**Kick-off memo: welding carriage tractor**

A national rental firm hires MIG/MAG sets to shipyards and steel fabricators. Its customers want a small motor-driven carriage that carries their own hand torch along a straight seam, on bare steel plate, with no track to lay. Units will be dropped, dragged by the hose and used by strangers, so a depot fitter must be able to take up wear and change worn parts with hand tools.

We need 400 a year at a works cost of €1,400 or less, without torch. We are a small machining and sheet-metal shop. Tooling money is €5,000 in all, and one fitter builds each unit.

Targets:

- Torch and hose up to 3 kg; torch necks of 16 to 25 mm. The hose may drag with 40 N.
- Steady travel anywhere from 200 to 1,000 mm/min, on plate sloping up to 15°.
- It keeps its own line along a plate's edge or an upright web.
- The wire reaches a seam 100 mm outside the body with the fine adjustment at mid-travel. While welding, the operator can move it at least 35 mm across and 35 mm in height. Free play at the wire stays under 1 mm.
- It stands between cross-frames 350 mm apart, torch not counted.
- Under 9 kg without torch and cable. One person must be able to lift it off the plate.
- Plate at up to 120 °C, spatter, grinding dust.
- Supply from the wire feeder: 42 V AC, 20 W, through the rental fleet's 12-pole bayonet plug, shell size 14. The same cable starts the arc and sets the wire feed.
- One switch stops travel and arc together. Welding current must not find a way into the carriage.

The designer's answer:

**Staying on the plate**

I start with grip. At the mass limit the carriage and torch weigh 12 kg, or 118 N. On a 15° slope that gives 30 N downhill. With 40 N of hose drag the tyres must push 70 N. Heat leaves me silicone tyres, for which I assume a friction of 0.4. Weight alone then grips 114 × 0.4 = 46 N, so it slides. It needs a magnet.

Magnetic wheels would be simplest, but they gather grinding dust and can't be switched off. I choose one magnet under the belly that a knob lifts. Four neodymium bars, 75 × 20 × 6, hang 8 mm above the plate with their poles in turn, which keeps the field short. I estimate 200 N of pull, still to be tested. Grip becomes (114 + 200) × 0.4 = 126 N. That counts all four wheels. With one driven axle only about half remains, 63 N, which is too little, so both axles are driven.

The magnet also stops tipping. Fully out and in line with the seam, the torch hangs 144 mm outside the outer tyre line: 30 × 0.144 = 4.3 N m. Against it, 7 kg taken at mid-width gives 69 × 0.091 = 6.3 N m, and a tug on the hose would use up the difference. The magnet adds 200 × 0.116 = 23 N m.

A crank with 4.5 mm throw lifts the magnet 9 mm. It needs 200 × 0.0045 = 0.9 N m plus 0.28 N m of friction from a disc spring, which keeps the magnet up while the carriage is carried. On a 42 mm knob that is 56 N at the rim. The floor pan under the magnet is 1.5 mm stainless, since mild steel would short the field.

**Slow and steady on 20 W**

Tyres 67 across roll 210 mm a turn, so 1,000 mm/min is 4.75 rpm. A 24 V gearmotor with a 264:1 planetary head gives 11.4 rpm and 2.7 N m for 9.6 W. A 2:1 gear pair brings the axle to 5.7 rpm, about 1,200 mm/min, and 5.1 N m. That is 5.1 / 0.0335 = 152 N at the tyres, against 70 N plus some 16 N of rolling resistance. At 200 mm/min the motor turns at 500 rpm, and an encoder holds it there.

The motor lies across the chassis beside the rear axle. Its pinion carries 2.7 / 0.011 / cos 20° = 261 N. Hung on the gearhead's shaft alone, the pinion would load that shaft with all of it and more. I put a bearing at its outer end, in a yoke milled in line with the motor's pilot, and the shaft's share falls to 261 × 7.5 / 27 = 73 N. A 6 mm roller chain takes the drive to the front axle. If that axle alone grips, the peak of 8.5 N m pulls 8.5 / 0.0173 = 490 N, a sixth of what such a chain breaks at. An acetal shoe takes up its stretch; its screw is reached from outside once the shield is off.

**One tool for the frame**

A die-cast body would need more than the whole tooling budget. Folded sheet needs no tool, but it needs separate bearing housings and a threaded insert for every screw. I spend the money on one extrusion die: an aluminium channel 150 wide with 9 mm walls and ribs under the deck. The walls take the 6001 bearings directly, and the ribs take blind threads, so the deck stays closed to dust above them. The other metal parts I make come from stock bar, tube and laser-cut sheet.

The chassis with its end plates is 240 long. The guide arms sit on studs in those plates, and over their wing nuts the length is 304 mm. Each arm carries a brass roller that runs on the plate's edge. A screw in the arm's tail offsets one roller by up to 5 mm; over the 200 mm between heads that steers the carriage 1.4° into the edge. For a web, the arms swing under to the other side. A black steel shield stands outside the wheels on the arc's side.

**Holding the wire still**

The wire works about 250 mm from the column, so play decides here and strength doesn't. Ball rails would be tight when new, but they cost more and dislike dust. I use plain slides with greased bronze gibs, set by M3 screws from outside. These also take up the scatter of stock tube, which lets me use it unmachined inside.

A 50 mm square tube slides on a hard-anodised mast, moved 40 mm by an M8 screw. A 30 × 32 bar passes through the tube and moves 40 mm across on a Tr 10 × 2 screw. Its nut is a 16 mm pin through the column. With gibs set to 0.03 mm, the bar rocks 2 × 0.03 / 50, which is 0.30 mm at the wire. The column's gib screws stand 97 mm apart and stay on the mast at both ends of travel; they add 0.15 mm. Sideways the guides are shorter. The tube's screws stand 36 mm apart across the mast, so it turns by 2 × 0.03 / 36, which is 0.42 mm at the wire, and the bar adds at least 0.30 mm.

Beyond the bar come a post and a boom, both 22 mm round with a square slit clamp as head, each turned and milled from one bar. Clamping levers hold them. At 3 N m an M6 thread pulls about 2,500 N, so the post holds 2 × 0.15 × 2,500 × 0.011 = 8 N m against 40 × 0.128 = 5.1 N m of hose drag. The torch neck sits between a V jaw and a hook drawn up by a knob. Jaw and knob may be live, so they turn in the boom in a laminate sleeve, with a flange below and a collar above, each 4 mm thick. The hand would also meet the knob and the rod's end, which stands 13 mm above it, so an acetal cover with 3 mm walls is pressed over both. Jaw and hook can still be touched and must be covered with insulation before release.

**Wiring**

The control box sits on the column, where the operator's hand is. One twelve-wire harness, sleeved in silicone on glass braid, drops through the column, passes a grommet in the deck and hangs in a loop that gives the 40 mm of lift. The board hangs under the deck with its sockets facing down. The run switch carries the 24 V for both motor and trigger relay, so its middle position stops the motor and opens the trigger. The frame has no earth wire through which welding current could return.

**Building and mending it**

Mast and magnet block go on the deck first, then the motor in its yoke. With the chassis on its back, the axles, hubs, bearings, caps, chain and board follow. The column goes over the mast with its harness; then come magnet, pan, wheels and shield, then the cross slide with its gibs and screws, the box, the guide arms and the torch holder, whose knob gets its cover last. For service, four screws release the pan and open the drive. Tyres are rings that roll off their grooves, and the fuse opens with a coin.

**Check against the memo**

The model still lacks the insulation over jaw and hook, the hose anchor, the stop at the plate's end, a brake and plugs for the two trimmer holes.

- Cost: not costed. The single die, stock sections, plain gibs and like knobs, wheels and axles serve it.
- Tooling: one extrusion die; not costed.
- Necks of 16 to 25 mm: met. The empty hook opens 26 mm.
- 3 kg torch: missed. On paper the post clamp holds a drag along the seam; to be tested. A 40 N tug in another direction at the end of the handle can turn post, boom or holder. The holder's clamp has the least grip: it holds about 2 × 0.15 × 2,500 × 0.009 = 6.8 N m, and such a tug sideways brings 40 × 0.168 = 6.7 N m, which leaves no margin. Before release an anchor on the chassis must take the hose's drag off the torch; its place and the slack for both slides are to be worked out, and tested with tugs from all sides.
- Speed: top met at 1,200 mm/min; steadiness at 200 to be tested.
- Slope and drag: 152 N of drive and 126 N of grip for 70 N; to be tested, since magnet pull and friction are assumed. There is no brake, only the gear ratio. Whether that holds the carriage on 15° with the power off and the hose dragging downhill is to be tested; if it creeps, it must get a brake that holds without current before release.
- Following an edge or web: to be tested.
- Reach: met, 114 mm beyond the shield's screw heads at mid-travel.
- Adjustment: met, 40 mm both ways.
- Play: from the gibs 0.45 mm in height and at least 0.72 mm along the seam; the whole chain to be tested, and the gibs set closer if it reaches 1 mm.
- Length: met with the boom square to the chassis, 304 mm.
- Mass: 7 kg is the design figure, but my sum by groups comes nearer 8. Either is under 9, but anchor, plate-end stop, insulation and any brake come on top; to be weighed with them.
- Lifting off: about 25 N of pull remains with the magnet up, as I fitted no keeper. To be tested.
- 120 °C plate: the magnets are rated for 150 °C; the temperatures of board and motor are to be tested.
- Spatter and dust: not shown. Two 4 mm trimmer holes stand open in the deck above the board and need plugs; slides and screws are to be run in grinding dust.
- Drops: not shown. The buyer must be asked from what height, then column, box and arms tried at it.
- Supply: met at the motor's rated 9.6 W, which leaves 10.4 W for relay, controller and converter losses. The current limit allows the motor 15.4 W, so total draw there is to be measured, and the limit lowered if it exceeds 20 W. The trigger relay and a wire feed knob on the column reach the feeder through the same plug.
- Common stop: met with the feeder in two-stroke mode. In four-stroke the arc burns on when the trigger opens, so I must ask the buyer whether the fleet's feeders can be locked to two-stroke. There is no separate emergency stop.
- Plate's end: missed. The carriage would drive off and fall, so before release it must be made to stop itself and the arc before its wheels leave the plate. What feels for the edge, where it sits at each end and how it cuts the 24 V of motor and trigger relay are to be worked out, then tested at both ends, at top speed.
- Insulation: missed at jaw and hook, which the hand can touch. Their covering must stand the neck's heat and the spatter and leave the hook free in its slot; its material and shape are to be worked out. Sleeve and collar separate torch and boom, and the cover encloses knob and rod end; to be tested with spatter on them.
- Depot repair: met for gibs, chain, tyres and fuse, all with hand tools.

design.py (build123d, millimetres) builds the pieces and their assembly, and ends with product, the parts list, where each made piece names the folder of its shop programs. Its other words: bodies: what moves as one, the first standing still; joins: how the copies of a body hold; joints: a tree, each at 0 in the pose drawn; after: joints that move first; holds_by: the pair that keeps a setting, or hand, or load; lifts_off: kept on by its weight, or free to be pulled out; lifted: off the floor for this move; stops: copies that meet at the end of a range; couples: gears, screws, belts and cables; followers: pushed along until they touch; rolls: how it runs on the floor; cables: drawn only; order: each copy with the way it comes from, and how far; show: about six seconds of the product at work; comes_out: pulls right out; along: threaded on before the wire is fixed; in_place: wound, tied or threaded where it sits; carries: the load of its use; yearly: how many are made in a year; spec: the ratings, loads, sizes and flows of such a product; turn: leaves its place by turning; drives: what moves each axis; tools: tool points with their payload. Part 1 of 3:

FILE: design.py
"""Trackless four-wheel welding carriage. x runs across toward the seam, y along the travel, z up."""
import math

from build123d import *


PITCH = {3: 0.5, 4: 0.7, 5: 0.8, 6: 1, 8: 1.25}  # metric coarse
CORE = {3: 2.5, 4: 3.3, 5: 4.2, 6: 5, 8: 6.8}  # tap drills
CLEAR = {3: 3.4, 4: 4.5, 5: 5.5, 6: 6.6, 8: 8.5}  # clearance drills
SINK = 2.24  # countersink for ISO 10642, in diameters
RUN = 0.05  # play of a running fit, taken off the shaft
EDGE = 0.5  # lead-in and edge break
RIGHT, LEFT, FAR, NEAR, UP, DOWN = (1, 0, 0), (-1, 0, 0), (0, 1, 0), (0, -1, 0), (0, 0, 1), (0, 0, -1)
BASE = (Align.CENTER, Align.CENTER, Align.MIN)

# Chassis, pan and shield
PLATE = 19.2  # top of the work plate, on which the tyres run; z = 0 is only the level of the guide heads, which hang over its edge
LENGTH, WIDTH, DECK, PAN_LOW = 240, 150, PLATE + 71, PLATE + 6
SHEET = 1.5  # pan and shield, and their inside bend radius
CHASSIS_L, CHASSIS_LOW = LENGTH - 2 * SHEET, PAN_LOW + SHEET
WALL, DECK_T = 9, 4.5
PAN_PLAY, PAN_RELIEF, PAN_HOLE, SHIELD_HOLE = 0.6, 2, 5, 6  # room for the scatter of the bends
INSIDE, CEILING = WIDTH / 2 - WALL, DECK - DECK_T
PORT_X, PORT_Z = 52.5, DECK - 6  # end plate screws
RIB_XS, RIB_W, RIB_Z = (-PORT_X, 8, 35, PORT_X), 9, CEILING - 7  # ribs take the blind threads
PORT_DEPTH, RIB_DEPTH = 11, 7.8
TRIMMER_SPOTS, TRIMMER_HOLE = [(42.5, 24), (PORT_X, 24)], 4
PAN_W, PAN_TOP = WIDTH - 2 * SHEET, DECK - SHEET
SHIELD_LIP, SHIELD_SPACER = 60, 22
SHIELD_X = WIDTH / 2 + SHIELD_SPACER
SHIELD_SPOTS = [(y, PLATE + 42) for y in (-30, 30)]  # y, z of its screws

# Running gear
TYRE_BORE, TYRE_CORD = 55, 6  # a 52 x 6 ring as it sits stretched in its groove; its cord is drawn unthinned
AXLE_Z = PLATE + TYRE_BORE / 2 + TYRE_CORD
WHEEL_D, WHEEL_W, WHEEL_X, TYRE_ZS = 63, 18, 95.5, (4.75, 13.25)
WHEEL_RECESS_D, WHEEL_RECESS, WHEEL_SCREW_R = 48, 4.5, 17
AXLE_D, AXLE_END, AXLE_FLAT, AXLE_FLAT_W = 14, 12, 5, 6  # body of h9 bar, and flats
BEARING_SEAT, WHEEL_SEAT, AXLE_FLOAT = AXLE_END + 0.01, AXLE_END - 0.03, 0.1  # k6, a slip fit, and the end play between each bearing and its cap
BEARING_D, BEARING_W, BEARING_RACE = 28, 8, 17.1  # bearing 6001
CAP_D, CAP_FLANGE, CAP_BOSS_D, CAP_H, CAP_PCD, CAP_BORE, CAP_RELIEF = 44, 2.5, 22, 6, 35, 12.3, 23
CAP_SPIGOT, CAP_SEAT_D, CAP_SEAT_X = 1, CAP_D + 1, WIDTH / 2 - 0.8  # the seats are faced to width, so the extrusion's scatter doesn't reach the bearings
AXLE_SHOULDER = CAP_SEAT_X - CAP_SPIGOT - AXLE_FLOAT - BEARING_W  # the bearings are pressed home on it
HUB_CLIP, WHEEL_CLIP = (12, 23, 1.3), (10, 20, 1.2)  # DIN 6799 clips, on which hubs and wheels stop: groove, outside, thickness
SEAL_CORD, SEAL_GROOVE_D, SEAL_GROOVE_W = 2, 15.4, 2.6
SEAL_GROOVE = ((CAP_H - SEAL_GROOVE_W) / 2, (CAP_H + SEAL_GROOVE_W) / 2)
KEY, KEY_L, KEY_X, KEY_SEAT, KEY_TOP = 5, 12, 55, 3, 9.3  # DIN 6885 A on a 14 shaft

# Drive: 3000 rpm / 264 / 2 = 5.7 rpm, which is 1200 mm/min on 67 tyres; 2.7 N m x 2 x 0.95 = 5.1 N m
CHAIN_PITCH, CHAIN_LINKS, SPROCKET_TEETH, CHAIN_X = 6, 74, 18, 60.5  # chain 04B-1
CHAIN_ROLLER, CHAIN_INNER, CHAIN_OVER, CHAIN_PIN, CHAIN_W, CHAIN_H = 4, 2.8, 4.2, 1.85, 7.4, 5
SPROCKET_R = CHAIN_PITCH / 2 / math.sin(math.pi / SPROCKET_TEETH)
SPROCKET_T, SPROCKET_L = 2.6, 14
HUB_STOP_X = CHAIN_X + SPROCKET_T / 2
CHAIN_SLACK = 1  # of a new chain; the shoe takes it up in the upper run
AXLE_Y = ((CHAIN_LINKS - SPROCKET_TEETH) * CHAIN_PITCH - CHAIN_SLACK) / 4
CHAIN_SLOPE = math.acos(AXLE_Y / (AXLE_Y + CHAIN_SLACK / 2))
CHAIN_DIP = AXLE_Y * math.tan(CHAIN_SLOPE)
SHOE_L, SHOE_H, SHOE_W, SHOE_R, SHOE_ANGLE = 36, 11, 10, 40, 22  # the tensioner and its sole
TENSIONER_TRAVEL, TENSIONER_COVER = 17, (5.3, 40, 1.5)  # takes up 7.5 more, 1.7 % of the chain; the washer keeps the slot shut
TENSIONER_Z = AXLE_Z + SPROCKET_R - CHAIN_DIP + (SHOE_R + CHAIN_H / 2) / math.cos(CHAIN_SLOPE) - SHOE_R + SHOE_H / 2
TENSIONER_SLOT, TENSIONER_SLOT_Z = TENSIONER_TRAVEL + CLEAR[5], TENSIONER_Z - TENSIONER_TRAVEL / 2
MODULE, GEAR_TEETH, PINION_TEETH, BACKLASH = 1, 44, 22, 0.08
GEAR_FACE, GEAR_L, HUB_D, GEAR_X, GEAR_SCREW_Z = 8, 16.5, 28, -58.5, 12.5
GEAR_BOSS, GEAR_BOSS_D = HUB_STOP_X + GEAR_X, 24  # the boss covers its clip and runs clear of the motor bracket's cheek
PINION_FACE, PINION_L, PINION_HUB, PINION_X, PINION_SCREW_Z = 9, 15.5, 18, -59, 12.25
STEADY_BORE, STEADY_D, STEADY_W, STEADY_RACE, STEADY_GAP = 12, 21, 5, 14.9, 0.5  # bearing 6801 at the pinion's end takes 72 % of the tooth load
PINION_JOURNAL, PINION_SHOULDER = STEADY_BORE + 0.01, 14.5  # k6
MOTOR_D, GEARBOX_L, CAN_L, ENCODER_L, MOTOR_PILOT, MOTOR_PCD = 36, 42, 38, 10, 20, 28
MOTOR_SHAFT, MOTOR_SHAFT_L, MOTOR_FLAT = 8, 22, 3
MOTOR_X, MOTOR_Y = -35, AXLE_Y - MODULE * (GEAR_TEETH + PINION_TEETH) / 2
BRACKET_T, BRACKET_FOOT, BRACKET_W, BRACKET_PITCH = 3, 4.5, 45, 34
BRACKET_LOW, BRACKET_LOW_W, BRACKET_R = 18, 31, 10
BOARD_X, BOARD_Y, BOARD_EAR, BOARD_T, STANDOFF = (-6, 46), (-61, 30), (56, 19), 1.6, 6  # the ear, above the chain, carries the second trimmer
BOARD_HOLE = 3.2
BOARD_SPOTS = [(x, y) for x in RIB_XS[1:3] for y in (-57, 26)]
BOARD_Z = RIB_Z - STANDOFF - BOARD_T  # the face with the parts and sockets, which looks at the pan
HARNESS_SOCKET, MOTOR_SOCKET = (BOARD_X[0] + 1, 8), (21.5, 25)
SOCKET_PEGS, PEG_HOLE = [(HARNESS_SOCKET[0] + 3.7, HARNESS_SOCKET[1] + k * 5.35) for k in (-1, 1)], 3  # Micro-Fit 3.0, 12 poles

# Magnet and its release: north and south poles face down in turn, so the field is short; through the pan they pull about 200 N when down and 25 N when lifted
MAGNET_X, MAGNET_Y, SPINDLE_RISE = -25, -20, 12
BLOCK_W, BLOCK_Y, BLOCK_H = 20, (-11.5, 20.5), 25
BLOCK_SCREWS = [(-5.5, 17), (5.5, 17)]
BLOCK_POCKET = (6.8, 20.2, 2.6, 22.5)  # width, length, radius, depth
STOP_SPOT = (12.5, 18.5)  # y, z of the stop screw in the block's face
STOP_PIN_R, STOP_PIN_ANGLE, STOP_PIN_Z = 13.3, 32, 12.2
SPINDLE_D, SPINDLE_L, SPINDLE_END = 14, 41, 16
JOURNAL, NECK, NECK_W, THROW, SPINDLE_IN = 12, 4.8, 7, 4.5, 20  # crank inside the block
CRANK_WEB, CRANK_END = 5, 8  # from the block's middle to the shoulder that rubs in it, and to the small journal's end
SPRING_D, SPRING_BORE, SPRING_T, SPRING_H, SPRING_SET = 16, 8.2, 0.4, 0.9, 0.3  # DIN 2093 C, set to 140 N: 0.28 N m of friction holds the knob anywhere
MAGNET_SIZE, MAGNET_PITCH, MAGNET_HOLES, MAGNET_LOW = (75, 20, 6), 22.5, 45, CHASSIS_LOW + 0.5
MAGNET_YS = [(k - 1.5) * MAGNET_PITCH for k in range(4)]
POLE_SIZE, POLE_GROOVE = (MAGNET_SIZE[0], 92, 6), (MAGNET_SIZE[1] + 0.3, 1.5)  # each magnet slides into a groove of its own
POLE_Z = MAGNET_LOW + MAGNET_SIZE[2] - POLE_GROOVE[1]
POLE_SPOTS = [(i * MAGNET_HOLES / 2, y) for y in MAGNET_YS for i in (-1, 1)]
ROD_Z = POLE_Z + POLE_SIZE[2]
ROD_D, ROD_FLAT, ROD_EYE, ROD_EYE_R, ROD_TIP_D = 18, 6.4, SPINDLE_D + 0.4, 2.5, 6
ROD_EYE_TOP = DECK + SPINDLE_RISE - THROW + NECK / 2 - ROD_Z
ROD_HEAD = (DECK - 2 * THROW - 1.5 - ROD_Z, ROD_EYE_TOP + 3)
ROD_TIP, ROD_STUD, ROD_RELIEF = DECK + BLOCK_H + 0.5 - ROD_Z, 5, (3.8, 1.2)  # the tip ends in M5 for the nut that shows on the block

# Knurled knobs
KNOB_D, KNOB_HEAD, KNOB_HUB, KNOB_H, KNOB_RECESS_D, KNOB_RECESS = 42, 14, 22, 20, 36, 5
KNOB_THREAD, KNOB_SCREW_Z = 8, 3  # the rim's diamond knurl is rolled on the lathe and drawn plain
THRUST, END_FLOAT = 1.5, 0.1  # bronze thrust washers; the knob is screwed down to this play, then locked

# Column and height slide, measured from the column's middle on the deck
COLUMN_X, COLUMN_Y, COLUMN, COLUMN_H, COLUMN_R = -14, 92, 50, 163, 1.5
COLUMN_WALL, HEIGHT_TRAVEL = 3, 40
BORE = COLUMN / 2 - COLUMN_WALL
TOP_T, TOP_PLUG, TOP_RECESS_D, TOP_RECESS = 2, 9, 15, 5  # plug and recess
TOP_SCREWS = [(face, along, COLUMN_H - TOP_PLUG / 2) for face, along in (((1, 0), -14), ((1, 0), 14), ((0, 1), -12))]  # face, place along it, height
HEIGHT_SCREW_X, HEIGHT_PITCH = 15, PITCH[8]
COLLAR_D, COLLAR, HEIGHT_THREAD_L = 13, 3, 53
SLIDE_RISE, SLIDE_W, SLIDE_H, NUT_D = 77, 30, 32, 16
POT_RISE, POT_HOLE = 145, 7.3

# Guides: the tube's -x and -y walls lie on the mast, and the cross slide on its bottom and front gib. On each opposite face a greased bronze gib is set by screws,
# which take up the scatter of tube and bar, and later the wear
GIB_T, GIB_PLAY, GIB_ROOM, GIB_HOLE = 1.5, 0.03, 0.3, NUT_D + 0.3
MAST_FACE, MAST_H = 20, COLUMN_H - TOP_PLUG - 0.5
GIB_BACK = MAST_FACE + GIB_PLAY + GIB_T
MAST_SHOULDER, MAST_BRIDGE_X, MAST_POT = 135, 4, (9.2, -12.5)  # the mast's top passes the potentiometer
MAST_SLOT = (18, SLIDE_RISE - 9, SLIDE_RISE + NUT_D / 2 + HEIGHT_TRAVEL)  # the cross nut's way: width, from, to
MAST_WINDOW = (34, 56.5, 140.5, 3.3)  # the cross slide's way: width, from, to, radius
MAST_REBATE = (9, 13.5)  # x, y of the lane in which harness and gib screws rise clear of the mast
MAST_SCREWS, MAST_THREAD = [(x, y) for x in (-12, 12) for y in (-12, 7)], 14
MAST_LIGHTENING, MAST_LIGHTENING_AT = 25, (-4.5, 37)
HEIGHT_NUT, NUT_FLOAT = (12, 20, 7, 2.2), 0.6  # length, width, height, radius; it floats in the mast and finds the screw's line
HEIGHT_NUT_Z, MAST_SCREW_WAY = (MAST_WINDOW[2] + MAST_H) / 2, 8 + 2 * NUT_FLOAT + 0.3
SILL_T, SILL_END_W, SILL_W = 2, 28, 32.6  # the bottom gib, whose edges carry the side gibs
WEDGE_W, WEDGE_T, WEDGE_ANGLE, WEDGE_NOTCH = 24, 4.5, 10, (4.4, 2.5, 1.2)  # the top gib, and the notch for its screw: width, depth, radius
WINDOW_Y, WINDOW_R = (-SLIDE_W / 2 - GIB_T, SLIDE_W / 2 + GIB_T + 0.4), 2  # the slide's way through the column
GIB_SCREW_ZS = (10, 107)
GIB_SCREWS = [(face, along, z) for face, along in (((0, 1), 14.5), ((1, 0), -18), ((1, 0), 18)) for z in GIB_SCREW_ZS]  # face, place along it, height
SIDE_SCREWS = [((0, 1), -13, SLIDE_RISE + 12.5), ((0, 1), 6.5, SLIDE_RISE - 12.5)]
WEDGE_SCREW = ((0, 1), 0, SLIDE_RISE + 19)

# Harness: one clip holds it in the column's foot and one under the deck; between them it passes the deck loosely and hangs in a loop
HARNESS_D, HARNESS_HOLE, DECK_HOLE = 5, 8, 10
CLIP_W, CLIP_T, CLIP_BEND, CLIP_GAP, CLIP_HOLE, CLIP_REACH, CLIP_END = 10, 1.2, 1, 0.2, 4.4, 10.5, 15.5  # nylon P-clip
CLIP_AXIS, CLIP_LEGS = HARNESS_D / 2 + CLIP_T, 2 * CLIP_T + CLIP_GAP
HARNESS_X, HARNESS_Y, CLIP_RISE = -18, BORE - CLIP_AXIS, 8
CLIP_SCREW, CLIP_SPOT = ((0, 1), HARNESS_X + CLIP_REACH, CLIP_RISE), (RIB_XS[2], 96)
BUSH_BARB, BUSH_TIP, BUSH_WALL = 0.3, 0.8, 1.2  # in the deck the barb lies in a countersink
WIRE_YS = (17.7, -17)  # holes from the box into the column

SLIDE_X, SLIDE_SLOT, SLIDE_SLOT_END = (-37, 134), 18, 73
CROSS_RANGE = (-28, 12)
SLIDE_SLOT_START = -NUT_D / 2 - CROSS_RANGE[1]
SLIDE_STOP_X = COLUMN / 2 - CROSS_RANGE[0] + 3.5  # stop screw underneath
POST_X, POST_SCREW_X, POST_SLIT = 109, 125.5, 1.5
CROSS_D, CROSS_PITCH, CROSS_PILOT, CROSS_PILOT_L = 10, 2, 7, 8
CROSS_WAY, CROSS_RECESS = 10.5, THRUST + COLLAR + 0.5
THRUST_PLATE_T, THRUST_PLATE_SPOTS = 4, [(-9.5, -10.5), (9.5, 10.5)]

# Post, boom and torch holder
BAR_D, BAR_HEAD, BAR_FILLET = 22, 32, 2
BAR_CENTRE, CLAMP_MOUTH = 4, 8.5  # the centre hole in each bar's end, and the countersink of its clamp's thread
BOOM_Z, BOOM_REACH, BOOM_TILT = DECK + 143.5, 128, 43
POST = dict(tail=107, below=16, above=30, bore=BAR_D, slit=4, screw=18.5)
POST_RISE = BOOM_Z - DECK - SLIDE_RISE
POST_RANGE = (SLIDE_H / 2 + POST["below"] + BAR_FILLET - POST_RISE, POST["tail"] - POST_RISE - SLIDE_H / 2)  # down to its head, up while it fills the clamp
SLEEVE_D = 18
BOOM = dict(tail=BOOM_REACH + BAR_HEAD / 2, below=18, above=26, bore=SLEEVE_D, slit=2, screw=17.5)
SLEEVE_TOP, SLEEVE_FLANGE_D, SLEEVE_FLANGE = 42.5, 32, 4
GUARD_D, GUARD_H, GUARD_RECESS = 26, 4, 1.5  # the insulating collar on the sleeve's end, under the knob
GUARD_Z = SLEEVE_TOP - GUARD_RECESS
JAW_TOP = -BAR_HEAD / 2 - SLEEVE_FLANGE
STEM_D, STEM_L = 12, 12
SLEEVE_SEAT = JAW_TOP + STEM_L + 1
NECK_D, NECK_DROP, JAW_VEE = 18, 62, 120  # the jaw and hook take necks of 16 to 25
VEE_APEX = -NECK_DROP + NECK_D / 2 / math.sin(math.radians(JAW_VEE / 2))
JAW_W, JAW_L, JAW_LOW, JAW_ROOF = 30, 26, -58, -30
HOOK_T, HOOK_BACK, HOOK_WAIST, HOOK_THROAT, HOOK_TIP = 12, -28, -24, -13.5, 11
HOOK_ARM, HOOK_JAW, HOOK_LUG = (-34, -45), (-NECK_DROP - NECK_D / 2, -80), -66
HOOK_TRAVEL = HOOK_ARM[1] + NECK_DROP - NECK_D / 2  # until its arm lies on the neck
DRAW_ROD_L = 125  # before its nut meets the knob, the empty hook opens far enough to take the thickest neck from the side
COVER_WALL, COVER_BORE, COVER_ROOM = 3, 20, 38.5  # the knob's cover clears the rod's end even with the empty hook drawn home
NECK_STRAIGHT, NECK_BEND_R, NECK_BEND = 13, 40, 24
HANDLE_ROWS = [(40, 2, 34, 30), (50, 3, 42, 38), (90, 8, 39, 37), (125, 6, 36, 36), (152, -2, 36, 36), (168, -10, 30, 30)]  # along, rise, width, height

# Guide arms
ARM_X, ARM_Z, ARM_ANGLE = 21, PLATE + 40, 15  # the bars pass 1.4 over the plate's edge
ARM, ARM_REACH, ARM_NOSE, ARM_TAIL = 15, 170, 8, 32
ARM_SLOT = (16.5, 6.5)  # under the washer
HEAD_W, HEAD_H, HEAD_WALL, HEAD_R, HEAD_X, HEAD_KEY_HOLE = 40, 20, 1.5, 1.5, (-15, 42), 7
ROLLER_X = 32
ROLLER_D, ROLLER_W, ROLLER_HUB, ROLLER_TREAD, ROLLER_BORE = 34, 16.5, 16, 9, 10

# Control box, measured from the middle of its open back
BOX_L, BOX_H, BOX_D, BOX_R, LID_T, FACE_T = 100, 56, 30, 2, 3, 0.8
BOX_RISE = COLUMN_H - BOX_H / 2
BOX_FRONT, BOX_ROOF, BOX_FLOOR, BOX_END, BOX_CORNER = 2, 2.5, 4, 7.2, 5.3  # walls
LID_SCREWS = [(y, z) for y in (-46.5, 46.5) for z in (-18, 21)]  # clear of the socket's screws
LID_MOUNTS = [(y, z) for y in (-9, 9) for z in (-18, 14)]
SWITCH_SPOTS, SWITCH_HOLE = [(-14, -32), (-14, 32)], 6.2
SPEED_Z = 8
SOCKET_SPOT, SOCKET_HOLE, SOCKET_PITCH, SOCKET_FLANGE = (-15, -35.5), 19.5, 23, 1.6  # bayonet shell size 14
SOCKET_SCREWS = [(SOCKET_SPOT[0] + i * SOCKET_PITCH / 2, SOCKET_SPOT[1] + j * SOCKET_PITCH / 2) for i in (-1, 1) for j in (-1, 1)]
FUSE_SPOT, FUSE_THREAD = (34.5, -2), 12  # y, z in the lid, behind the column
TERMINAL_SPOT, TERMINAL_SIZE, TERMINAL_PITCH = (-15, WIRE_YS[0]), (16, 36, 12), 29
TERMINAL_SCREWS = [(TERMINAL_SPOT[0], TERMINAL_SPOT[1] + k * TERMINAL_PITCH / 2) for k in (-1, 1)]
FACE_L, FACE_LOW, FACE_BACK = BOX_L - 2 * BOX_R, -BOX_H / 2 + 1.5, -1.5
DIAL_TICKS, DIAL_SWEEP, DIAL_R = 11, 300, (13.5, 16.5)
DIAL_ANGLES = [DIAL_SWEEP * (k / (DIAL_TICKS - 1) - 0.5) for k in range(DIAL_TICKS)]
DIAL_D, DIAL_H = 25, 18


def place(at, along=UP, x_dir=None):
    """A place whose z points along the given way."""
    return Location(Plane(at, x_dir=x_dir, z_dir=along))


def broken(corners):
    """An outline whose corners (a, b, c) are chamfered by c."""
    points = []
    for before, corner, after in zip(corners[-1:] + corners, corners, corners[1:] + corners[:1]):
        if len(corner) == 2:
            points.append(corner)
            continue
        for other in (before, after):
            share = corner[2] / math.dist(corner[:2], other[:2])
            points.append(tuple(a + (b - a) * share for a, b in zip(corner[:2], other)))
    return points


def half_section(corners):
    """The sketch of a turned piece, from (radius, z) corners."""
    with BuildSketch(Plane.XZ) as section:
        with BuildLine():
            Polyline(*broken(corners), close=True)
        make_face()
    return section.sketch


def rounded(corners, plane=Plane.XY):
    """A sketch whose corners (a, b, r) are rounded by r."""
    with BuildSketch(plane) as sketch:
        with BuildLine():
            Polyline(*[c[:2] for c in corners], close=True)
        make_face()
        for corner in corners:
            if len(corner) == 3:
                fillet(sketch.vertices().sort_by_distance(corner[:2])[0], corner[2])
    return sketch.sketch


def drilled(at, along, d, depth, lead=0):
    """A hole from a point on a face, with a chamfer of lead at its mouth."""
    with Locations(place(at, along)):
        Cylinder(d / 2, depth, align=BASE, mode=Mode.SUBTRACT)
        if lead:
            Cone(d / 2 + lead, d / 2, lead, align=BASE, mode=Mode.SUBTRACT)


def drill_depth(size, depth):
    """How deep the core of a blind thread is drilled."""
    return depth + 2 * PITCH[size]


def tapped(at, along, size, depth):
    """A blind thread, and the core hole under it."""
    drilled(at, along, size, depth)
    drilled(at, along, CORE[size], drill_depth(size, depth))


def countersunk(at, along, size, depth):
    drilled(at, along, CLEAR[size], depth, (SINK * size - CLEAR[size]) / 2)


def ring_of(diameter, count, start=0):
    return [(diameter / 2 * math.cos(a), diameter / 2 * math.sin(a)) for a in (math.radians(start + 360 * k / count) for k in range(count))]


# ---- Chassis ----

CHASSIS_SECTION = [(-WIDTH / 2, CHASSIS_LOW), (-INSIDE, CHASSIS_LOW), (-INSIDE, CEILING, 2),
                   *[c for x in RIB_XS for c in ((x - RIB_W / 2, CEILING, 1), (x - RIB_W / 2, RIB_Z, 0.5), (x + RIB_W / 2, RIB_Z, 0.5), (x + RIB_W / 2, CEILING, 1))],
                   (INSIDE, CEILING, 2), (INSIDE, CHASSIS_LOW), (WIDTH / 2, CHASSIS_LOW), (WIDTH / 2, DECK, 1), (-WIDTH / 2, DECK, 1)]
END_RELIEF = [(CHASSIS_L / 2, RIB_Z), (CHASSIS_L / 2 - PAN_PLAY, CHASSIS_LOW + PAN_RELIEF), (CHASSIS_L / 2 - PAN_PLAY - PAN_RELIEF, CHASSIS_LOW)]  # y, z of the walls' ends
CAP_SPOTS = [(y + dy, AXLE_Z + dz) for y in (-AXLE_Y, AXLE_Y) for dz, dy in ring_of(CAP_PCD, 3)]
BRACKET_SPOTS = [(RIB_XS[0], MOTOR_Y + k * BRACKET_PITCH / 2) for k in (-1, 1)]
FOOT_SPOTS = [(COLUMN_X + x, COLUMN_Y + y) for x, y in MAST_SCREWS]
BLOCK_SPOTS = [(MAGNET_X + x, MAGNET_Y + y) for x, y in BLOCK_SCREWS]
HARNESS_SPOT = (COLUMN_X + HARNESS_X, COLUMN_Y + HARNESS_Y)


def make_chassis():
    with BuildPart() as chassis:
        extrude(rounded(CHASSIS_SECTION, Plane.XZ), amount=CHASSIS_L / 2, both=True)
        for side in (-1, 1):
            extrude(rounded([(side * y, z) for y, z in (*END_RELIEF, (CHASSIS_L / 2, CHASSIS_LOW))], Plane.YZ), amount=WIDTH, both=True, mode=Mode.SUBTRACT)
            for y in (-AXLE_Y, AXLE_Y):
                drilled((side * CAP_SEAT_X, y, AXLE_Z), (side, 0, 0), CAP_SEAT_D, WALL)
                drilled((side * CAP_SEAT_X, y, AXLE_Z), (-side, 0, 0), BEARING_D, WALL, EDGE)
            for y, z in CAP_SPOTS:
                drilled((side * WIDTH / 2, y, z), (-side, 0, 0), 3, WALL)
            for x in (-PORT_X, PORT_X):
                tapped((x, side * CHASSIS_L / 2, PORT_Z), (0, -side, 0), 4, PORT_DEPTH)
        for y, z in SHIELD_SPOTS:
            drilled((WIDTH / 2, y, z), LEFT, 5, WALL)
        with BuildSketch(Plane.YZ.offset(INSIDE)):
            with Locations((0, TENSIONER_SLOT_Z)):
                SlotOverall(TENSIONER_SLOT, CLEAR[5], rotation=90)
        extrude(amount=WALL, mode=Mode.SUBTRACT)
        for spots, d in ((FOOT_SPOTS, CLEAR[6]), (BLOCK_SPOTS, CLEAR[4]), (TRIMMER_SPOTS, TRIMMER_HOLE)):
            for x, y in spots:
                drilled((x, y, DECK), DOWN, d, DECK - RIB_Z)
        drilled((*HARNESS_SPOT, DECK), DOWN, DECK_HOLE, DECK_T, BUSH_TIP)
        drilled((MAGNET_X, MAGNET_Y, DECK), DOWN, ROD_D, DECK_T, EDGE)
        for spots, size in (([*BRACKET_SPOTS, CLIP_SPOT], 4), (BOARD_SPOTS, 3)):
            for x, y in spots:
                tapped((x, y, RIB_Z), UP, size, RIB_DEPTH)
    return chassis.part


def make_pan():
    """Floor and both end plates in one; stainless, so that the magnet reaches through."""
    outer, inner = LENGTH / 2, CHASSIS_L / 2
    section = [(-outer, PAN_TOP), (-outer, PAN_LOW, 2 * SHEET), (outer, PAN_LOW, 2 * SHEET), (outer, PAN_TOP),
               (inner, PAN_TOP), (inner, CHASSIS_LOW, SHEET), (-inner, CHASSIS_LOW, SHEET), (-inner, PAN_TOP)]
    with BuildPart() as pan:
        extrude(rounded(section, Plane.YZ), amount=PAN_W / 2, both=True)
        for x, z, d in ((-PORT_X, PORT_Z, PAN_HOLE), (PORT_X, PORT_Z, PAN_HOLE), (ARM_X, ARM_Z, 6)):
            drilled((x, -outer, z), FAR, d, LENGTH)
    return pan.part


def make_shield():
    outer, top = SHIELD_X + SHEET, DECK + SHEET
    section = [(SHIELD_LIP, DECK), (SHIELD_X, DECK, SHEET), (SHIELD_X, CHASSIS_LOW), (outer, CHASSIS_LOW), (outer, top, 2 * SHEET), (SHIELD_LIP, top)]
    with BuildPart() as shield:
        extrude(rounded(section, Plane.XZ), amount=LENGTH / 2, both=True)
        fillet(shield.edges().filter_by(Axis.X).group_by(Axis.Z)[0], 2 * SHEET)
        for y, z in SHIELD_SPOTS:
            drilled((outer, y, z), LEFT, SHIELD_HOLE, SHEET)
    return shield.part


# ---- Running gear and drive ----

def make_wheel():
    """z runs inward from the outer face; the set screw lies under the outer tyre."""
    hub = WHEEL_W - WHEEL_RECESS
    with BuildPart() as wheel:
        revolve(half_section([(AXLE_END / 2, 0, 0.3), (WHEEL_D / 2, 0, EDGE), (WHEEL_D / 2, WHEEL_W, EDGE), (WHEEL_RECESS_D / 2, WHEEL_W, EDGE),
                              (WHEEL_RECESS_D / 2, hub), (AXLE_END / 2, hub, EDGE)]), Axis.Z)
        with BuildSketch(Plane.XZ):
            with Locations(*[(TYRE_BORE / 2 + TYRE_CORD, z) for z in TYRE_ZS]):
                SlotOverall(2 * TYRE_CORD, TYRE_CORD)
        revolve(axis=Axis.Z, mode=Mode.SUBTRACT)
        drilled((WHEEL_D / 2, 0, TYRE_ZS[0]), LEFT, CLEAR[5], WHEEL_D / 2 - WHEEL_SCREW_R)
        drilled((WHEEL_D / 2, 0, TYRE_ZS[0]), LEFT, 5, WHEEL_D / 2)
    return wheel.part


AXLE_STEP, AXLE_FLAT_Z = CAP_SEAT_X, WHEEL_X - TYRE_ZS[0]
WHEEL_STOP_X = WHEEL_X - WHEEL_W + WHEEL_RECESS
AXLE_GROOVES = [(HUB_CLIP[0], HUB_STOP_X, HUB_STOP_X + HUB_CLIP[2] + RUN), (WHEEL_CLIP[0], WHEEL_STOP_X - WHEEL_CLIP[2] - RUN, WHEEL_STOP_X)]  # diameter, from, to


def make_axle():
    """Front and rear are alike; keyways and flats face +x."""
    half = [(AXLE_D / 2, AXLE_SHOULDER, 0.3), (BEARING_SEAT / 2, AXLE_SHOULDER), (BEARING_SEAT / 2, AXLE_STEP), (WHEEL_SEAT / 2, AXLE_STEP),
            (WHEEL_SEAT / 2, WHEEL_X, EDGE), (0, WHEEL_X)]
    with BuildPart() as axle:
        revolve(half_section([(c[0], -c[1], *c[2:]) for c in reversed(half)] + half), Axis.Z)
        for d, start, end in AXLE_GROOVES:
            for side in (-1, 1):
                revolve(half_section([(d / 2, side * start), (AXLE_D, side * start), (AXLE_D, side * end), (d / 2, side * end)]), Axis.Z, mode=Mode.SUBTRACT)
        with BuildSketch(Plane.YZ.offset(AXLE_D / 2 - KEY_SEAT)):
            with Locations((0, -KEY_X), (0, KEY_X)):
                SlotOverall(KEY_L, KEY, rotation=90)
        extrude(amount=KEY_SEAT, mode=Mode.SUBTRACT)
        with BuildSketch(Plane.YZ.offset(AXLE_FLAT)):
            with Locations((0, -AXLE_FLAT_Z), (0, AXLE_FLAT_Z)):
                Rectangle(AXLE_D, AXLE_FLAT_W)
        extrude(amount=AXLE_D, mode=Mode.SUBTRACT)
    return axle.part


def make_bearing_cap():
    """Its spigot holds the outer ring; the groove takes the axle seal."""
    with BuildPart() as cap:
        revolve(half_section([(CAP_BORE / 2, 0), (CAP_RELIEF / 2, 0), (CAP_RELIEF / 2, -CAP_SPIGOT), ((BEARING_D - RUN) / 2, -CAP_SPIGOT, 0.3),
                              ((BEARING_D - RUN) / 2, 0), (CAP_D / 2, 0, 0.3), (CAP_D / 2, CAP_FLANGE), (CAP_BOSS_D / 2, CAP_FLANGE),
                              (CAP_BOSS_D / 2, CAP_H, EDGE), (CAP_BORE / 2, CAP_H), (CAP_BORE / 2, SEAL_GROOVE[1]), (SEAL_GROOVE_D / 2, SEAL_GROOVE[1]),
                              (SEAL_GROOVE_D / 2, SEAL_GROOVE[0]), (CAP_BORE / 2, SEAL_GROOVE[0])]), Axis.Z)
        with PolarLocations(CAP_PCD / 2, 3):
            Hole(CLEAR[3] / 2)
    return cap.part


def involute_teeth(teeth):
    """Outline of a 20 degree spur gear with a tooth on +x."""
    pitch, pressure = MODULE * teeth / 2, math.radians(20)
    base, root, tip = pitch * math.cos(pressure), pitch - 1.25 * MODULE, pitch + MODULE
    roll = lambda r: math.tan(a := math.acos(min(base / r, 1))) - a
    half = lambda r: (math.pi * MODULE / 2 - BACKLASH) / (2 * pitch) + roll(pitch) - roll(r)
    polar = lambda r, a: (r * math.cos(a), r * math.sin(a))
    radii, step = (max(base, root + 0.3), pitch, tip), 2 * math.pi / teeth
    with BuildSketch() as outline:
        with BuildLine():
            for k in range(teeth):
                rising, falling = ([polar(r, k * step + way * half(r)) for r in radii] for way in (-1, 1))
                feet = [polar(root, k * step + a) for a in (-half(radii[0]), half(radii[0]), step - half(radii[0]))]
                Line(feet[0], rising[0])
                ThreePointArc(*rising)
                ThreePointArc(rising[2], polar(tip, k * step), falling[2])
                ThreePointArc(*falling)
                Line(falling[0], feet[1])
                ThreePointArc(feet[1], polar(root, (k + 0.5) * step), feet[2])
        make_face()
    return outline.sketch


def make_gear():
    """Its short boss stops on the axle's clip; the set screw stands square to the key."""
    with BuildPart() as gear:
        extrude(involute_teeth(GEAR_TEETH), amount=GEAR_FACE, dir=UP)
        revolve(half_section([(0, -GEAR_BOSS), (GEAR_BOSS_D / 2, -GEAR_BOSS, EDGE), (GEAR_BOSS_D / 2, 0), (HUB_D / 2, 0), (HUB_D / 2, GEAR_L, EDGE), (0, GEAR_L)]), Axis.Z)
        drilled((0, 0, GEAR_L), DOWN, AXLE_D, GEAR_L + GEAR_BOSS, EDGE)
        Box(KEY_TOP, KEY, 2 * GEAR_L, align=(Align.MIN, Align.CENTER, Align.CENTER), mode=Mode.SUBTRACT)
        drilled((0, HUB_D / 2, GEAR_SCREW_Z), NEAR, 4, HUB_D / 2)
    return gear.part


PINION_END = -STEADY_GAP - STEADY_W


def make_pinion():
    """Its hub looks at the motor, and its journal runs in the bracket's cheek."""
    with BuildPart() as pinion:
        extrude(involute_teeth(PINION_TEETH), amount=PINION_FACE, dir=UP)
        revolve(half_section([(0, PINION_END), (PINION_JOURNAL / 2, PINION_END, EDGE), (PINION_JOURNAL / 2, -STEADY_GAP), (PINION_SHOULDER / 2, -STEADY_GAP), (PINION_SHOULDER / 2, PINION_FACE),
                              (PINION_HUB / 2, PINION_FACE), (PINION_HUB / 2, PINION_L, EDGE), (0, PINION_L)]), Axis.Z)
        drilled((0, 0, PINION_L), DOWN, MOTOR_SHAFT, PINION_L - PINION_END, EDGE)
        drilled((PINION_HUB / 2, 0, PINION_SCREW_Z), LEFT, 4, PINION_HUB / 2)
    return pinion.part


BRACKET_TOP, BRACKET_HOLE_X, BRACKET_L = RIB_Z - AXLE_Z, RIB_XS[0] - MOTOR_X, MOTOR_X - PINION_X - PINION_END
BRACKET_UNDER = BRACKET_TOP - BRACKET_FOOT
BRACKET_PROFILE = [(-BRACKET_W / 2, BRACKET_TOP), (-BRACKET_W / 2, BRACKET_UNDER), (-BRACKET_LOW_W / 2, -BRACKET_LOW, BRACKET_R),
                   (BRACKET_LOW_W / 2, -BRACKET_LOW, BRACKET_R), (BRACKET_W / 2, BRACKET_UNDER), (BRACKET_W / 2, BRACKET_TOP)]


def make_motor_bracket():
    """A yoke round the pinion, with the motor's pilot and the outer bearing in line; a key reaches the motor's screws through its cheek. Origin: the middle of the motor's face."""
    with BuildPart() as bracket:
        extrude(rounded(BRACKET_PROFILE, Plane.YZ), amount=BRACKET_L, dir=LEFT)
        with Locations((-BRACKET_T, 0, BRACKET_UNDER)):
            Box(BRACKET_L - BRACKET_T - STEADY_W, BRACKET_W, BRACKET_UNDER + BRACKET_LOW, align=(Align.MAX, Align.CENTER, Align.MAX), mode=Mode.SUBTRACT)
        drilled((0, 0, 0), LEFT, MOTOR_PILOT, BRACKET_T)
        drilled((-BRACKET_L, 0, 0), RIGHT, STEADY_D, STEADY_W)
        for y, z in ring_of(MOTOR_PCD, 4, 45):
            drilled((0, y, z), LEFT, CLEAR[3], BRACKET_L)
        for k in (-1, 1):
            countersunk((BRACKET_HOLE_X, k * BRACKET_PITCH / 2, BRACKET_UNDER), UP, 4, BRACKET_FOOT)
    return bracket.part


SHOE_APEX = -SHOE_H / 2 - SHOE_R * (1 / math.cos(math.radians(SHOE_ANGLE)) - 1)
SHOE_HEEL = SHOE_APEX + SHOE_L / 2 * math.tan(math.radians(SHOE_ANGLE))
SHOE_PROFILE = [(SHOE_L / 2, SHOE_H / 2, 2), (-SHOE_L / 2, SHOE_H / 2, 2), (-SHOE_L / 2, SHOE_HEEL, 2), (0, SHOE_APEX, SHOE_R), (SHOE_L / 2, SHOE_HEEL, 2)]


def make_tensioner():
    """A shoe that presses the chain's upper run down; the chain keeps it from turning on its screw."""
    with BuildPart() as tensioner:
        extrude(rounded(SHOE_PROFILE), amount=SHOE_W, dir=UP)
        Hole(5 / 2)
    return tensioner.part


def on_board(x, y):
    """The board hangs parts down, so its own y runs against the carriage's."""
    return x, -y


BOARD_OUTLINE = [on_board(*corner) for corner in ((BOARD_X[0], BOARD_Y[0]), (BOARD_X[0], BOARD_Y[1]), (BOARD_EAR[0], BOARD_Y[1]), BOARD_EAR,
                                                  (BOARD_X[1], BOARD_EAR[1] - 2), (BOARD_X[1], BOARD_Y[0]))]


def make_control_board():
    with BuildPart() as board:
        extrude(rounded(BOARD_OUTLINE), amount=BOARD_T, dir=UP)
        for spots, d in ((BOARD_SPOTS, BOARD_HOLE), (SOCKET_PEGS, PEG_HOLE)):
            with Locations(*[on_board(*at) for at in spots]):
                Hole(d / 2)
    return board.part


# ---- Magnet ----

POLE_SINK = SINK * 5 + 2 * POLE_GROOVE[1] + 0.4  # the rod's screw lies under the grooves' floor


def make_pole_plate():
    length, width, thick = POLE_SIZE
    with BuildPart() as plate:
        Box(length, width, thick, align=BASE)
        with Locations(*[(0, y) for y in MAGNET_YS]):
            Box(length, *POLE_GROOVE, align=BASE, mode=Mode.SUBTRACT)
        with Locations(*POLE_SPOTS):
            Hole(4 / 2)
        drilled((0, 0, 0), UP, CLEAR[5], thick, (POLE_SINK - CLEAR[5]) / 2)
    return plate.part


ROD_THREAD = 13


def make_lift_rod():
    """The flat top of its eye rides on the spindle's crank neck; its tip is guided in the block's roof."""
    r, tip, neck = ROD_D / 2 - RUN, ROD_TIP_D / 2 - RUN, ROD_TIP + ROD_RELIEF[1]
    with BuildPart() as rod:
        revolve(half_section([(0, 0), (r, 0, EDGE), (r, ROD_HEAD[1], EDGE), (tip, ROD_HEAD[1]), (tip, ROD_TIP), (ROD_RELIEF[0] / 2, ROD_TIP), (ROD_RELIEF[0] / 2, neck),
                              (5 / 2, neck), (5 / 2, ROD_TIP + ROD_STUD, EDGE), (0, ROD_TIP + ROD_STUD)]), Axis.Z)
        with BuildSketch(Plane.XY.offset(ROD_HEAD[0])):
            with Locations((-(ROD_D + ROD_FLAT) / 2, 0), ((ROD_D + ROD_FLAT) / 2, 0)):
                Rectangle(ROD_D, ROD_D)
        extrude(amount=ROD_TIP, mode=Mode.SUBTRACT)
        with BuildSketch(Plane.YZ):
            with Locations((0, ROD_EYE_TOP - ROD_EYE / 2)):
                RectangleRounded(ROD_EYE, ROD_EYE, ROD_EYE_R)
        extrude(amount=ROD_D, both=True, mode=Mode.SUBTRACT)
        tapped((0, 0, 0), UP, 5, ROD_THREAD)
    return rod.part


BLOCK_THREAD, STOP_THREAD = 9, 7.2


def make_magnet_block():
    """Origin: on the deck, on the lift rod's axis."""
    width, length, radius, depth = BLOCK_POCKET
    with BuildPart() as block:
        with BuildSketch():
            with Locations((0, sum(BLOCK_Y) / 2)):
                RectangleRounded(BLOCK_W, BLOCK_Y[1] - BLOCK_Y[0], 1)
        extrude(amount=BLOCK_H)
        chamfer(block.edges().group_by(Axis.Z)[-1], EDGE)
        with BuildSketch():
            RectangleRounded(width, length, radius)
        extrude(amount=depth, mode=Mode.SUBTRACT)
        drilled((0, 0, 0), UP, ROD_TIP_D, BLOCK_H)
        drilled((-BLOCK_W / 2, 0, SPINDLE_RISE), RIGHT, SPINDLE_D, BLOCK_W / 2 + CRANK_WEB, 0.3)
        drilled((0, 0, SPINDLE_RISE), RIGHT, JOURNAL, BLOCK_W)
        tapped((-BLOCK_W / 2, *STOP_SPOT), RIGHT, 4, STOP_THREAD)
        for x, y in BLOCK_SCREWS:
            tapped((x, y, 0), UP, 4, BLOCK_THREAD)
    return block.part


SPINDLE_KNOB_Z = BLOCK_W / 2 + SPINDLE_L
CRANK_START = BLOCK_W / 2 + 0.3  # the large journal ends just outside the block
RELIEF_D, RELIEF_W = 6.2, 2  # run-out of the M8 threads
STOP_PIN, STOP_PIN_L = 3, 16
STOP_PIN_WAY, STOP_PIN_DEPTH = Vector(RIGHT).rotate(Axis.Z, STOP_PIN_ANGLE), STOP_PIN_L - STOP_PIN_R + SPINDLE_D / 2


def make_magnet_spindle():
    """z runs toward the knob from the middle of the block; the crank neck lies toward +x. The stop pin stands on the floor of a blind hole."""
    small, large, low, top = (JOURNAL - RUN) / 2, (SPINDLE_D - RUN) / 2, -CRANK_END, SPINDLE_KNOB_Z
    with BuildPart() as spindle:
        revolve(half_section([(0, low - SPINDLE_END), (4, low - SPINDLE_END, 0.9), (4, low - RELIEF_W), (RELIEF_D / 2, low - RELIEF_W), (RELIEF_D / 2, low), (small, low, 0.3),
                              (small, -CRANK_WEB), (large, -CRANK_WEB, 0.2), (large, CRANK_START), (SPINDLE_D / 2, CRANK_START), (SPINDLE_D / 2, top, EDGE),
                              (RELIEF_D / 2, top), (RELIEF_D / 2, top + RELIEF_W), (4, top + RELIEF_W), (4, top + SPINDLE_IN, 0.9), (0, top + SPINDLE_IN)]), Axis.Z)
        with BuildSketch():
            Circle(SPINDLE_D)
            with Locations((THROW, 0)):
                Circle(NECK / 2, mode=Mode.SUBTRACT)
        extrude(amount=NECK_W / 2, both=True, mode=Mode.SUBTRACT)
        drilled(STOP_PIN_WAY * SPINDLE_D / 2 + (0, 0, STOP_PIN_Z), -STOP_PIN_WAY, STOP_PIN, STOP_PIN_DEPTH)
    return spindle.part


def make_knob():
    """All four are alike: locked by a set screw on the spindles, a free nut on the torch clamp."""
    under, floor = KNOB_H - KNOB_HEAD, KNOB_H - KNOB_RECESS
    with BuildPart() as knob:
        revolve(half_section([(KNOB_THREAD / 2, 0), (KNOB_HUB / 2, 0, EDGE), (KNOB_HUB / 2, under), (KNOB_D / 2, under, 1), (KNOB_D / 2, KNOB_H, 1),
                              (KNOB_RECESS_D / 2, KNOB_H, EDGE), (KNOB_RECESS_D / 2, floor), (KNOB_THREAD / 2, floor)]), Axis.Z)
        drilled((KNOB_HUB / 2, 0, KNOB_SCREW_Z), LEFT, 4, KNOB_HUB / 2)
    return knob.part


# ---- Column and slides ----

MAST_PROFILE = [(-BORE, 0), (MAST_FACE, 0), (MAST_FACE, MAST_H, 2), (MAST_BRIDGE_X, MAST_H, 2), (MAST_BRIDGE_X, MAST_SHOULDER, 6.5), (-BORE, MAST_SHOULDER, 2)]
NUT_POCKET = (HEIGHT_NUT[1] + 2 * NUT_FLOAT, *HEIGHT_NUT[2:])
NUT_POCKET_X = HEIGHT_SCREW_X - HEIGHT_NUT[0] / 2 - NUT_FLOAT


def make_mast():
    """Fixed guide of the height slide. The cross slide rises in its window and the cross nut in its slot, whose end is the upper stop."""
    with BuildPart() as mast:
        extrude(rounded(MAST_PROFILE, Plane.XZ.offset(BORE)), amount=BORE + MAST_FACE, dir=FAR)
        chamfer([edge for face in mast.faces().filter_by(Axis.Y) for edge in face.edges()], EDGE)
        with Locations((*MAST_REBATE, 0)):
            Box(COLUMN, COLUMN, MAST_H, align=(Align.MAX, Align.MIN, Align.MIN), mode=Mode.SUBTRACT)
        corner = [(-BORE, MAST_SHOULDER), (MAST_POT[0], MAST_SHOULDER, 6.5), (MAST_POT[0], MAST_H), (-BORE, MAST_H)]
        extrude(rounded(corner, Plane.XZ.offset(BORE)), amount=BORE + MAST_POT[1], dir=FAR, mode=Mode.SUBTRACT)
        width, low, high = MAST_SLOT
        with BuildSketch(Plane.XZ):
            with Locations((0, (low + high) / 2)):
                SlotOverall(high - low, width, rotation=90)
        extrude(amount=BORE, mode=Mode.SUBTRACT)
        width, low, high, radius = MAST_WINDOW
        with BuildSketch(Plane.YZ):
            with Locations((0, (low + high) / 2)):
                RectangleRounded(width, high - low, radius)
            with Locations(MAST_LIGHTENING_AT):
                Circle(MAST_LIGHTENING / 2)
        extrude(amount=BORE, both=True, mode=Mode.SUBTRACT)
        with BuildSketch(Plane.YZ.offset(NUT_POCKET_X)):
            with Locations((0, HEIGHT_NUT_Z)):
                RectangleRounded(*NUT_POCKET)
        extrude(amount=BORE, mode=Mode.SUBTRACT)
        with Locations((HEIGHT_SCREW_X - MAST_SCREW_WAY / 2, 0, high)):
            Box(BORE, MAST_SCREW_WAY, MAST_H - high, align=(Align.MIN, Align.CENTER, Align.MIN), mode=Mode.SUBTRACT)
        for x, y in MAST_SCREWS:
            tapped((x, y, 0), UP, 6, MAST_THREAD)
    return mast.part


def on_wall(face, along, z, half=COLUMN / 2):
    """A point on the column's +x or +y face, or so far from its middle, and the way in."""
    return (face[0] * half + face[1] * along, face[1] * half + face[0] * along, z), (-face[0], -face[1], 0)


def wedge_top(y):
    """The wedge's thickness there."""
    return WEDGE_T + y * math.tan(math.radians(WEDGE_ANGLE))


def guide_window(room=0, radius=WINDOW_R):
    """y, z corners of the opening round the cross slide and its gibs; its roof slopes with the wedge."""
    ys, sill, roof = (WINDOW_Y[0] - room, WINDOW_Y[1] + room), SLIDE_RISE - SLIDE_H / 2 - SILL_T - room, SLIDE_RISE + SLIDE_H / 2 + GIB_PLAY + room
    return [*[(y, sill, radius) for y in ys], *[(y, roof + wedge_top(y), radius) for y in reversed(ys)]]


def make_column():
    with BuildPart() as column:
        with BuildSketch():
            RectangleRounded(COLUMN, COLUMN, COLUMN_R)
            Rectangle(2 * BORE, 2 * BORE, mode=Mode.SUBTRACT)
        extrude(amount=COLUMN_H)
        extrude(rounded(guide_window(), Plane.YZ), amount=COLUMN, both=True, mode=Mode.SUBTRACT)
        drilled((0, -COLUMN / 2, SLIDE_RISE), FAR, NUT_D, COLUMN, 0.3)
        drilled((0, -COLUMN / 2, POT_RISE), FAR, POT_HOLE, COLUMN_WALL)
        for screw in (*GIB_SCREWS, *SIDE_SCREWS, WEDGE_SCREW):
            drilled(*on_wall(*screw), 3, COLUMN_WALL)
        for screw in (*TOP_SCREWS, CLIP_SCREW):
            drilled(*on_wall(*screw), CLEAR[4], COLUMN_WALL)
        for y, z in LID_MOUNTS:
            drilled((-COLUMN / 2, y, BOX_RISE + z), RIGHT, 3, COLUMN_WALL)
        for y in WIRE_YS:
            drilled((-COLUMN / 2, y, POT_RISE), RIGHT, HARNESS_HOLE, COLUMN_WALL)
    return column.part


PLUG_W, TOP_THREAD = 2 * BORE - 0.4, 8.2
PLUG_SHIFT = BORE - PLUG_W / 2

def make_column_top():
    """Origin: on the tube's end. It carries the height screw; its plug lies on the two walls against which its screws draw it."""
    with BuildPart() as top:
        with BuildSketch():
            RectangleRounded(COLUMN, COLUMN, COLUMN_R)
        extrude(amount=TOP_T)
        chamfer(top.edges().group_by(Axis.Z)[-1], 1)
        with BuildSketch():
            with Locations((PLUG_SHIFT, PLUG_SHIFT)):
                RectangleRounded(PLUG_W, PLUG_W, COLUMN_R)
        extrude(amount=-TOP_PLUG)
        drilled((HEIGHT_SCREW_X, 0, TOP_T), DOWN, 8, TOP_T + TOP_PLUG)
        with BuildSketch(Plane.XY.offset(-TOP_PLUG)):
            with Locations((HEIGHT_SCREW_X + TOP_RECESS_D / 2, 0)):
                SlotCenterToCenter(TOP_RECESS_D, TOP_RECESS_D)
        extrude(amount=TOP_RECESS, mode=Mode.SUBTRACT)
        for face, along, z in TOP_SCREWS:
            tapped(*on_wall(face, along, z - COLUMN_H, BORE), 4, TOP_THREAD)
    return top.part


def knob_end(journal):
    """Corners from the collar's face up: a journal of that length, then M8 for the knob."""
    end = journal + KNOB_H - KNOB_RECESS + 2
    return [(COLLAR_D / 2, -COLLAR, 0.3), (COLLAR_D / 2, 0, 0.3), (4 - RUN / 2, 0), (4 - RUN / 2, end, 0.9), (0, end)]


HEIGHT_JOURNAL = TOP_T + TOP_PLUG - TOP_RECESS + 2 * THRUST + END_FLOAT
CROSS_JOURNAL = THRUST_PLATE_T + 2 * THRUST + END_FLOAT
CROSS_FACE = SLIDE_X[0] + THRUST  # the collar's face, along the slide
CROSS_THREAD = (CROSS_FACE - SLIDE_SLOT_END + 2.5, -COLLAR - 6)


def make_height_screw():
    low = -COLLAR - HEIGHT_THREAD_L
    with BuildPart() as screw:
        revolve(half_section([(0, low), (4, low, 0.9), (4, -COLLAR - RELIEF_W), (RELIEF_D / 2, -COLLAR - RELIEF_W), (RELIEF_D / 2, -COLLAR), *knob_end(HEIGHT_JOURNAL)]), Axis.Z)
    return screw.part


CROSS_CORE, CROSS_MINOR, CROSS_ROOT, CROSS_FLANK, CROSS_PLAY = 7.5, 8, 10.5, 30, 0.1  # Tr 10 x 2: the screw's core, the nut's bore and root
CROSS_GROOVE_START, NUT_LEAD = CROSS_THREAD[0] - 1.3, 3.3  # the nut's mouths are countersunk past its root
NUT_GROOVE_X = (CROSS_FACE - CROSS_GROOVE_START - CROSS_PITCH / 2) % CROSS_PITCH  # where a groove of the nut crosses its +y side


def groove_width(d, inside=False):
    """Of the screw's groove or the nut's, at that diameter."""
    taper = (d - CROSS_D + CROSS_PITCH / 2) * math.tan(math.radians(CROSS_FLANK / 2))
    return CROSS_PITCH / 2 + (CROSS_PLAY - taper if inside else taper)


def groove_turn(small, large, inside=False):
    """One turn of the groove about z, between two diameters, starting on +x."""
    with BuildPart() as groove:
        with BuildLine():
            Helix(CROSS_PITCH, CROSS_PITCH, CROSS_D / 2)
        with BuildSketch(Plane.XZ):
            Polygon(*[(d / 2, side * groove_width(d, inside) / 2) for d, side in ((small, -1), (large, -1), (large, 1), (small, 1))], align=None)
        sweep(is_frenet=True)
    return groove.part


def make_cross_screw():
    low, high = CROSS_THREAD
    pilot, groove = (CROSS_PILOT - RUN) / 2, groove_turn(CROSS_CORE, CROSS_D + 0.4)
    with BuildPart() as screw:
        revolve(half_section([(0, low - CROSS_PILOT_L), (pilot, low - CROSS_PILOT_L, EDGE), (pilot, low), (CROSS_D / 2, low), (CROSS_D / 2, high),
                              (CROSS_PILOT / 2, high), (CROSS_PILOT / 2, -COLLAR), *knob_end(CROSS_JOURNAL)]), Axis.Z)
        with Locations(*[(0, 0, CROSS_GROOVE_START + k * CROSS_PITCH) for k in range(int((high - low) / CROSS_PITCH) + 2)]):
            add(groove, mode=Mode.SUBTRACT)
    return screw.part


def make_height_nut():
    length, width, height, radius = HEIGHT_NUT
    with BuildPart() as nut:
        with BuildSketch(Plane.YZ):
            RectangleRounded(width, height - RUN, radius)
        extrude(amount=length / 2, both=True)
        Hole(8 / 2)
    return nut.part


def make_cross_nut():
    """A round nut along z with its thread across it, along x."""
    r, groove = (NUT_D - RUN) / 2, groove_turn(CROSS_MINOR - 0.4, CROSS_ROOT, inside=True)
    turns = NUT_D // CROSS_PITCH // 2 + 2
    with BuildPart() as nut:
        revolve(half_section([(0, -COLUMN / 2), (r, -COLUMN / 2, EDGE), (r, COLUMN / 2, EDGE), (0, COLUMN / 2)]), Axis.Z)
        for side in (-1, 1):
            drilled((side * NUT_D / 2, 0, 0), (-side, 0, 0), CROSS_MINOR, NUT_D / 2, NUT_LEAD)
        with Locations(*[place((NUT_GROOVE_X + k * CROSS_PITCH, 0, 0), RIGHT, FAR) for k in range(-turns, turns)]):
            add(groove, mode=Mode.SUBTRACT)
    return nut.part


def comb(back, root, teeth):
    """Corners of a strip between back and root, as tall as the mast, with teeth (tip, from, to) of which the first and last lie at its ends."""
    side = [corner for tip, low, high in teeth for corner in ((root, low, 1), (tip, low, 1), (tip, high, 1), (root, high, 1))]
    return [(back, MAST_H, 1), (back, 0, 1), *side[1:-1]]


GIB_HALF, GIB_FOOT, GIB_BOSS, GIB_ARM = BORE - GIB_ROOM, (-1, 6), (-11, 21), 3.5  # the height gib's foot and boss: reach, height
HEIGHT_GIB = comb(MAST_FACE - GIB_ROOM, MAST_REBATE[0], [(GIB_FOOT[0], 0, GIB_FOOT[1]), (GIB_BOSS[0], SLIDE_RISE - GIB_BOSS[1] / 2, SLIDE_RISE + GIB_BOSS[1] / 2), (-GIB_HALF, MAST_H - GIB_ARM, MAST_H)])


def make_height_gib():
    """On the mast's +y face. Held by its top arm, which spans the tube, it is let down until its foot stands on the deck; then the cross nut carries it with the column."""
    with BuildPart() as gib:
        extrude(rounded(HEIGHT_GIB), amount=GIB_T, dir=UP)
        with Locations((0, SLIDE_RISE)):
            Hole(GIB_HOLE / 2)
    return gib.part


NOTCH_HALF, NOTCH_LOW = NUT_POCKET[0] / 2 + GIB_ROOM, HEIGHT_NUT_Z - HEIGHT_NUT[2] / 2 - HEIGHT_TRAVEL - 2 * GIB_ROOM  # it passes the height nut
MAST_GIB = [(-GIB_HALF, 0, 2), (GIB_HALF, 0, 2), (GIB_HALF, MAST_H, 2), (NOTCH_HALF, MAST_H, 2), (NOTCH_HALF, NOTCH_LOW, 1), (-NOTCH_HALF, NOTCH_LOW, 1), (-NOTCH_HALF, MAST_H, 2), (-GIB_HALF, MAST_H, 2)]
MAST_GIB_WINDOW = guide_window(GIB_ROOM, 1)


def make_mast_gib():
    """On the mast's +x face, in the plane of the boom. It stands on the deck until the cross slide's gibs pass through it and carry it."""
    with BuildPart() as gib:
        extrude(rounded(MAST_GIB), amount=GIB_T, dir=UP)
        extrude(rounded(MAST_GIB_WINDOW), amount=GIB_T, dir=UP, mode=Mode.SUBTRACT)
    return gib.part


def make_cross_gib():
    """Under the slide. Its ends lie on the sills of the column's windows, and its wider middle between the walls."""
    with BuildPart() as gib:
        Box(COLUMN, SILL_END_W, SILL_T, align=BASE)
        Box(2 * GIB_HALF, SILL_W, SILL_T, align=BASE)
    return gib.part


def make_side_gib():
    """Pushed in beside the slide; the cross nut passes through it."""
    with BuildPart() as gib:
        with BuildSketch():
            RectangleRounded(COLUMN, SLIDE_H, 1)
            Circle(GIB_HOLE / 2, mode=Mode.SUBTRACT)
        extrude(amount=GIB_T)
    return gib.part


def make_wedge_gib():
    """Over the slide. Its screw stands in the notch and drives it under the sloping roofs of the column's windows."""
    width, depth, radius = WEDGE_NOTCH
    half = WEDGE_W / 2
    with BuildPart() as gib:
        extrude(rounded([(-half, 0), (half, 0), (half, wedge_top(half)), (-half, wedge_top(-half))], Plane.YZ), amount=COLUMN / 2, both=True)
        with BuildSketch():
            with Locations((0, half)):
                RectangleRounded(width, 2 * depth, radius)
        extrude(amount=wedge_top(half), mode=Mode.SUBTRACT)
    return gib.part


THRUST_THREAD = 9.2
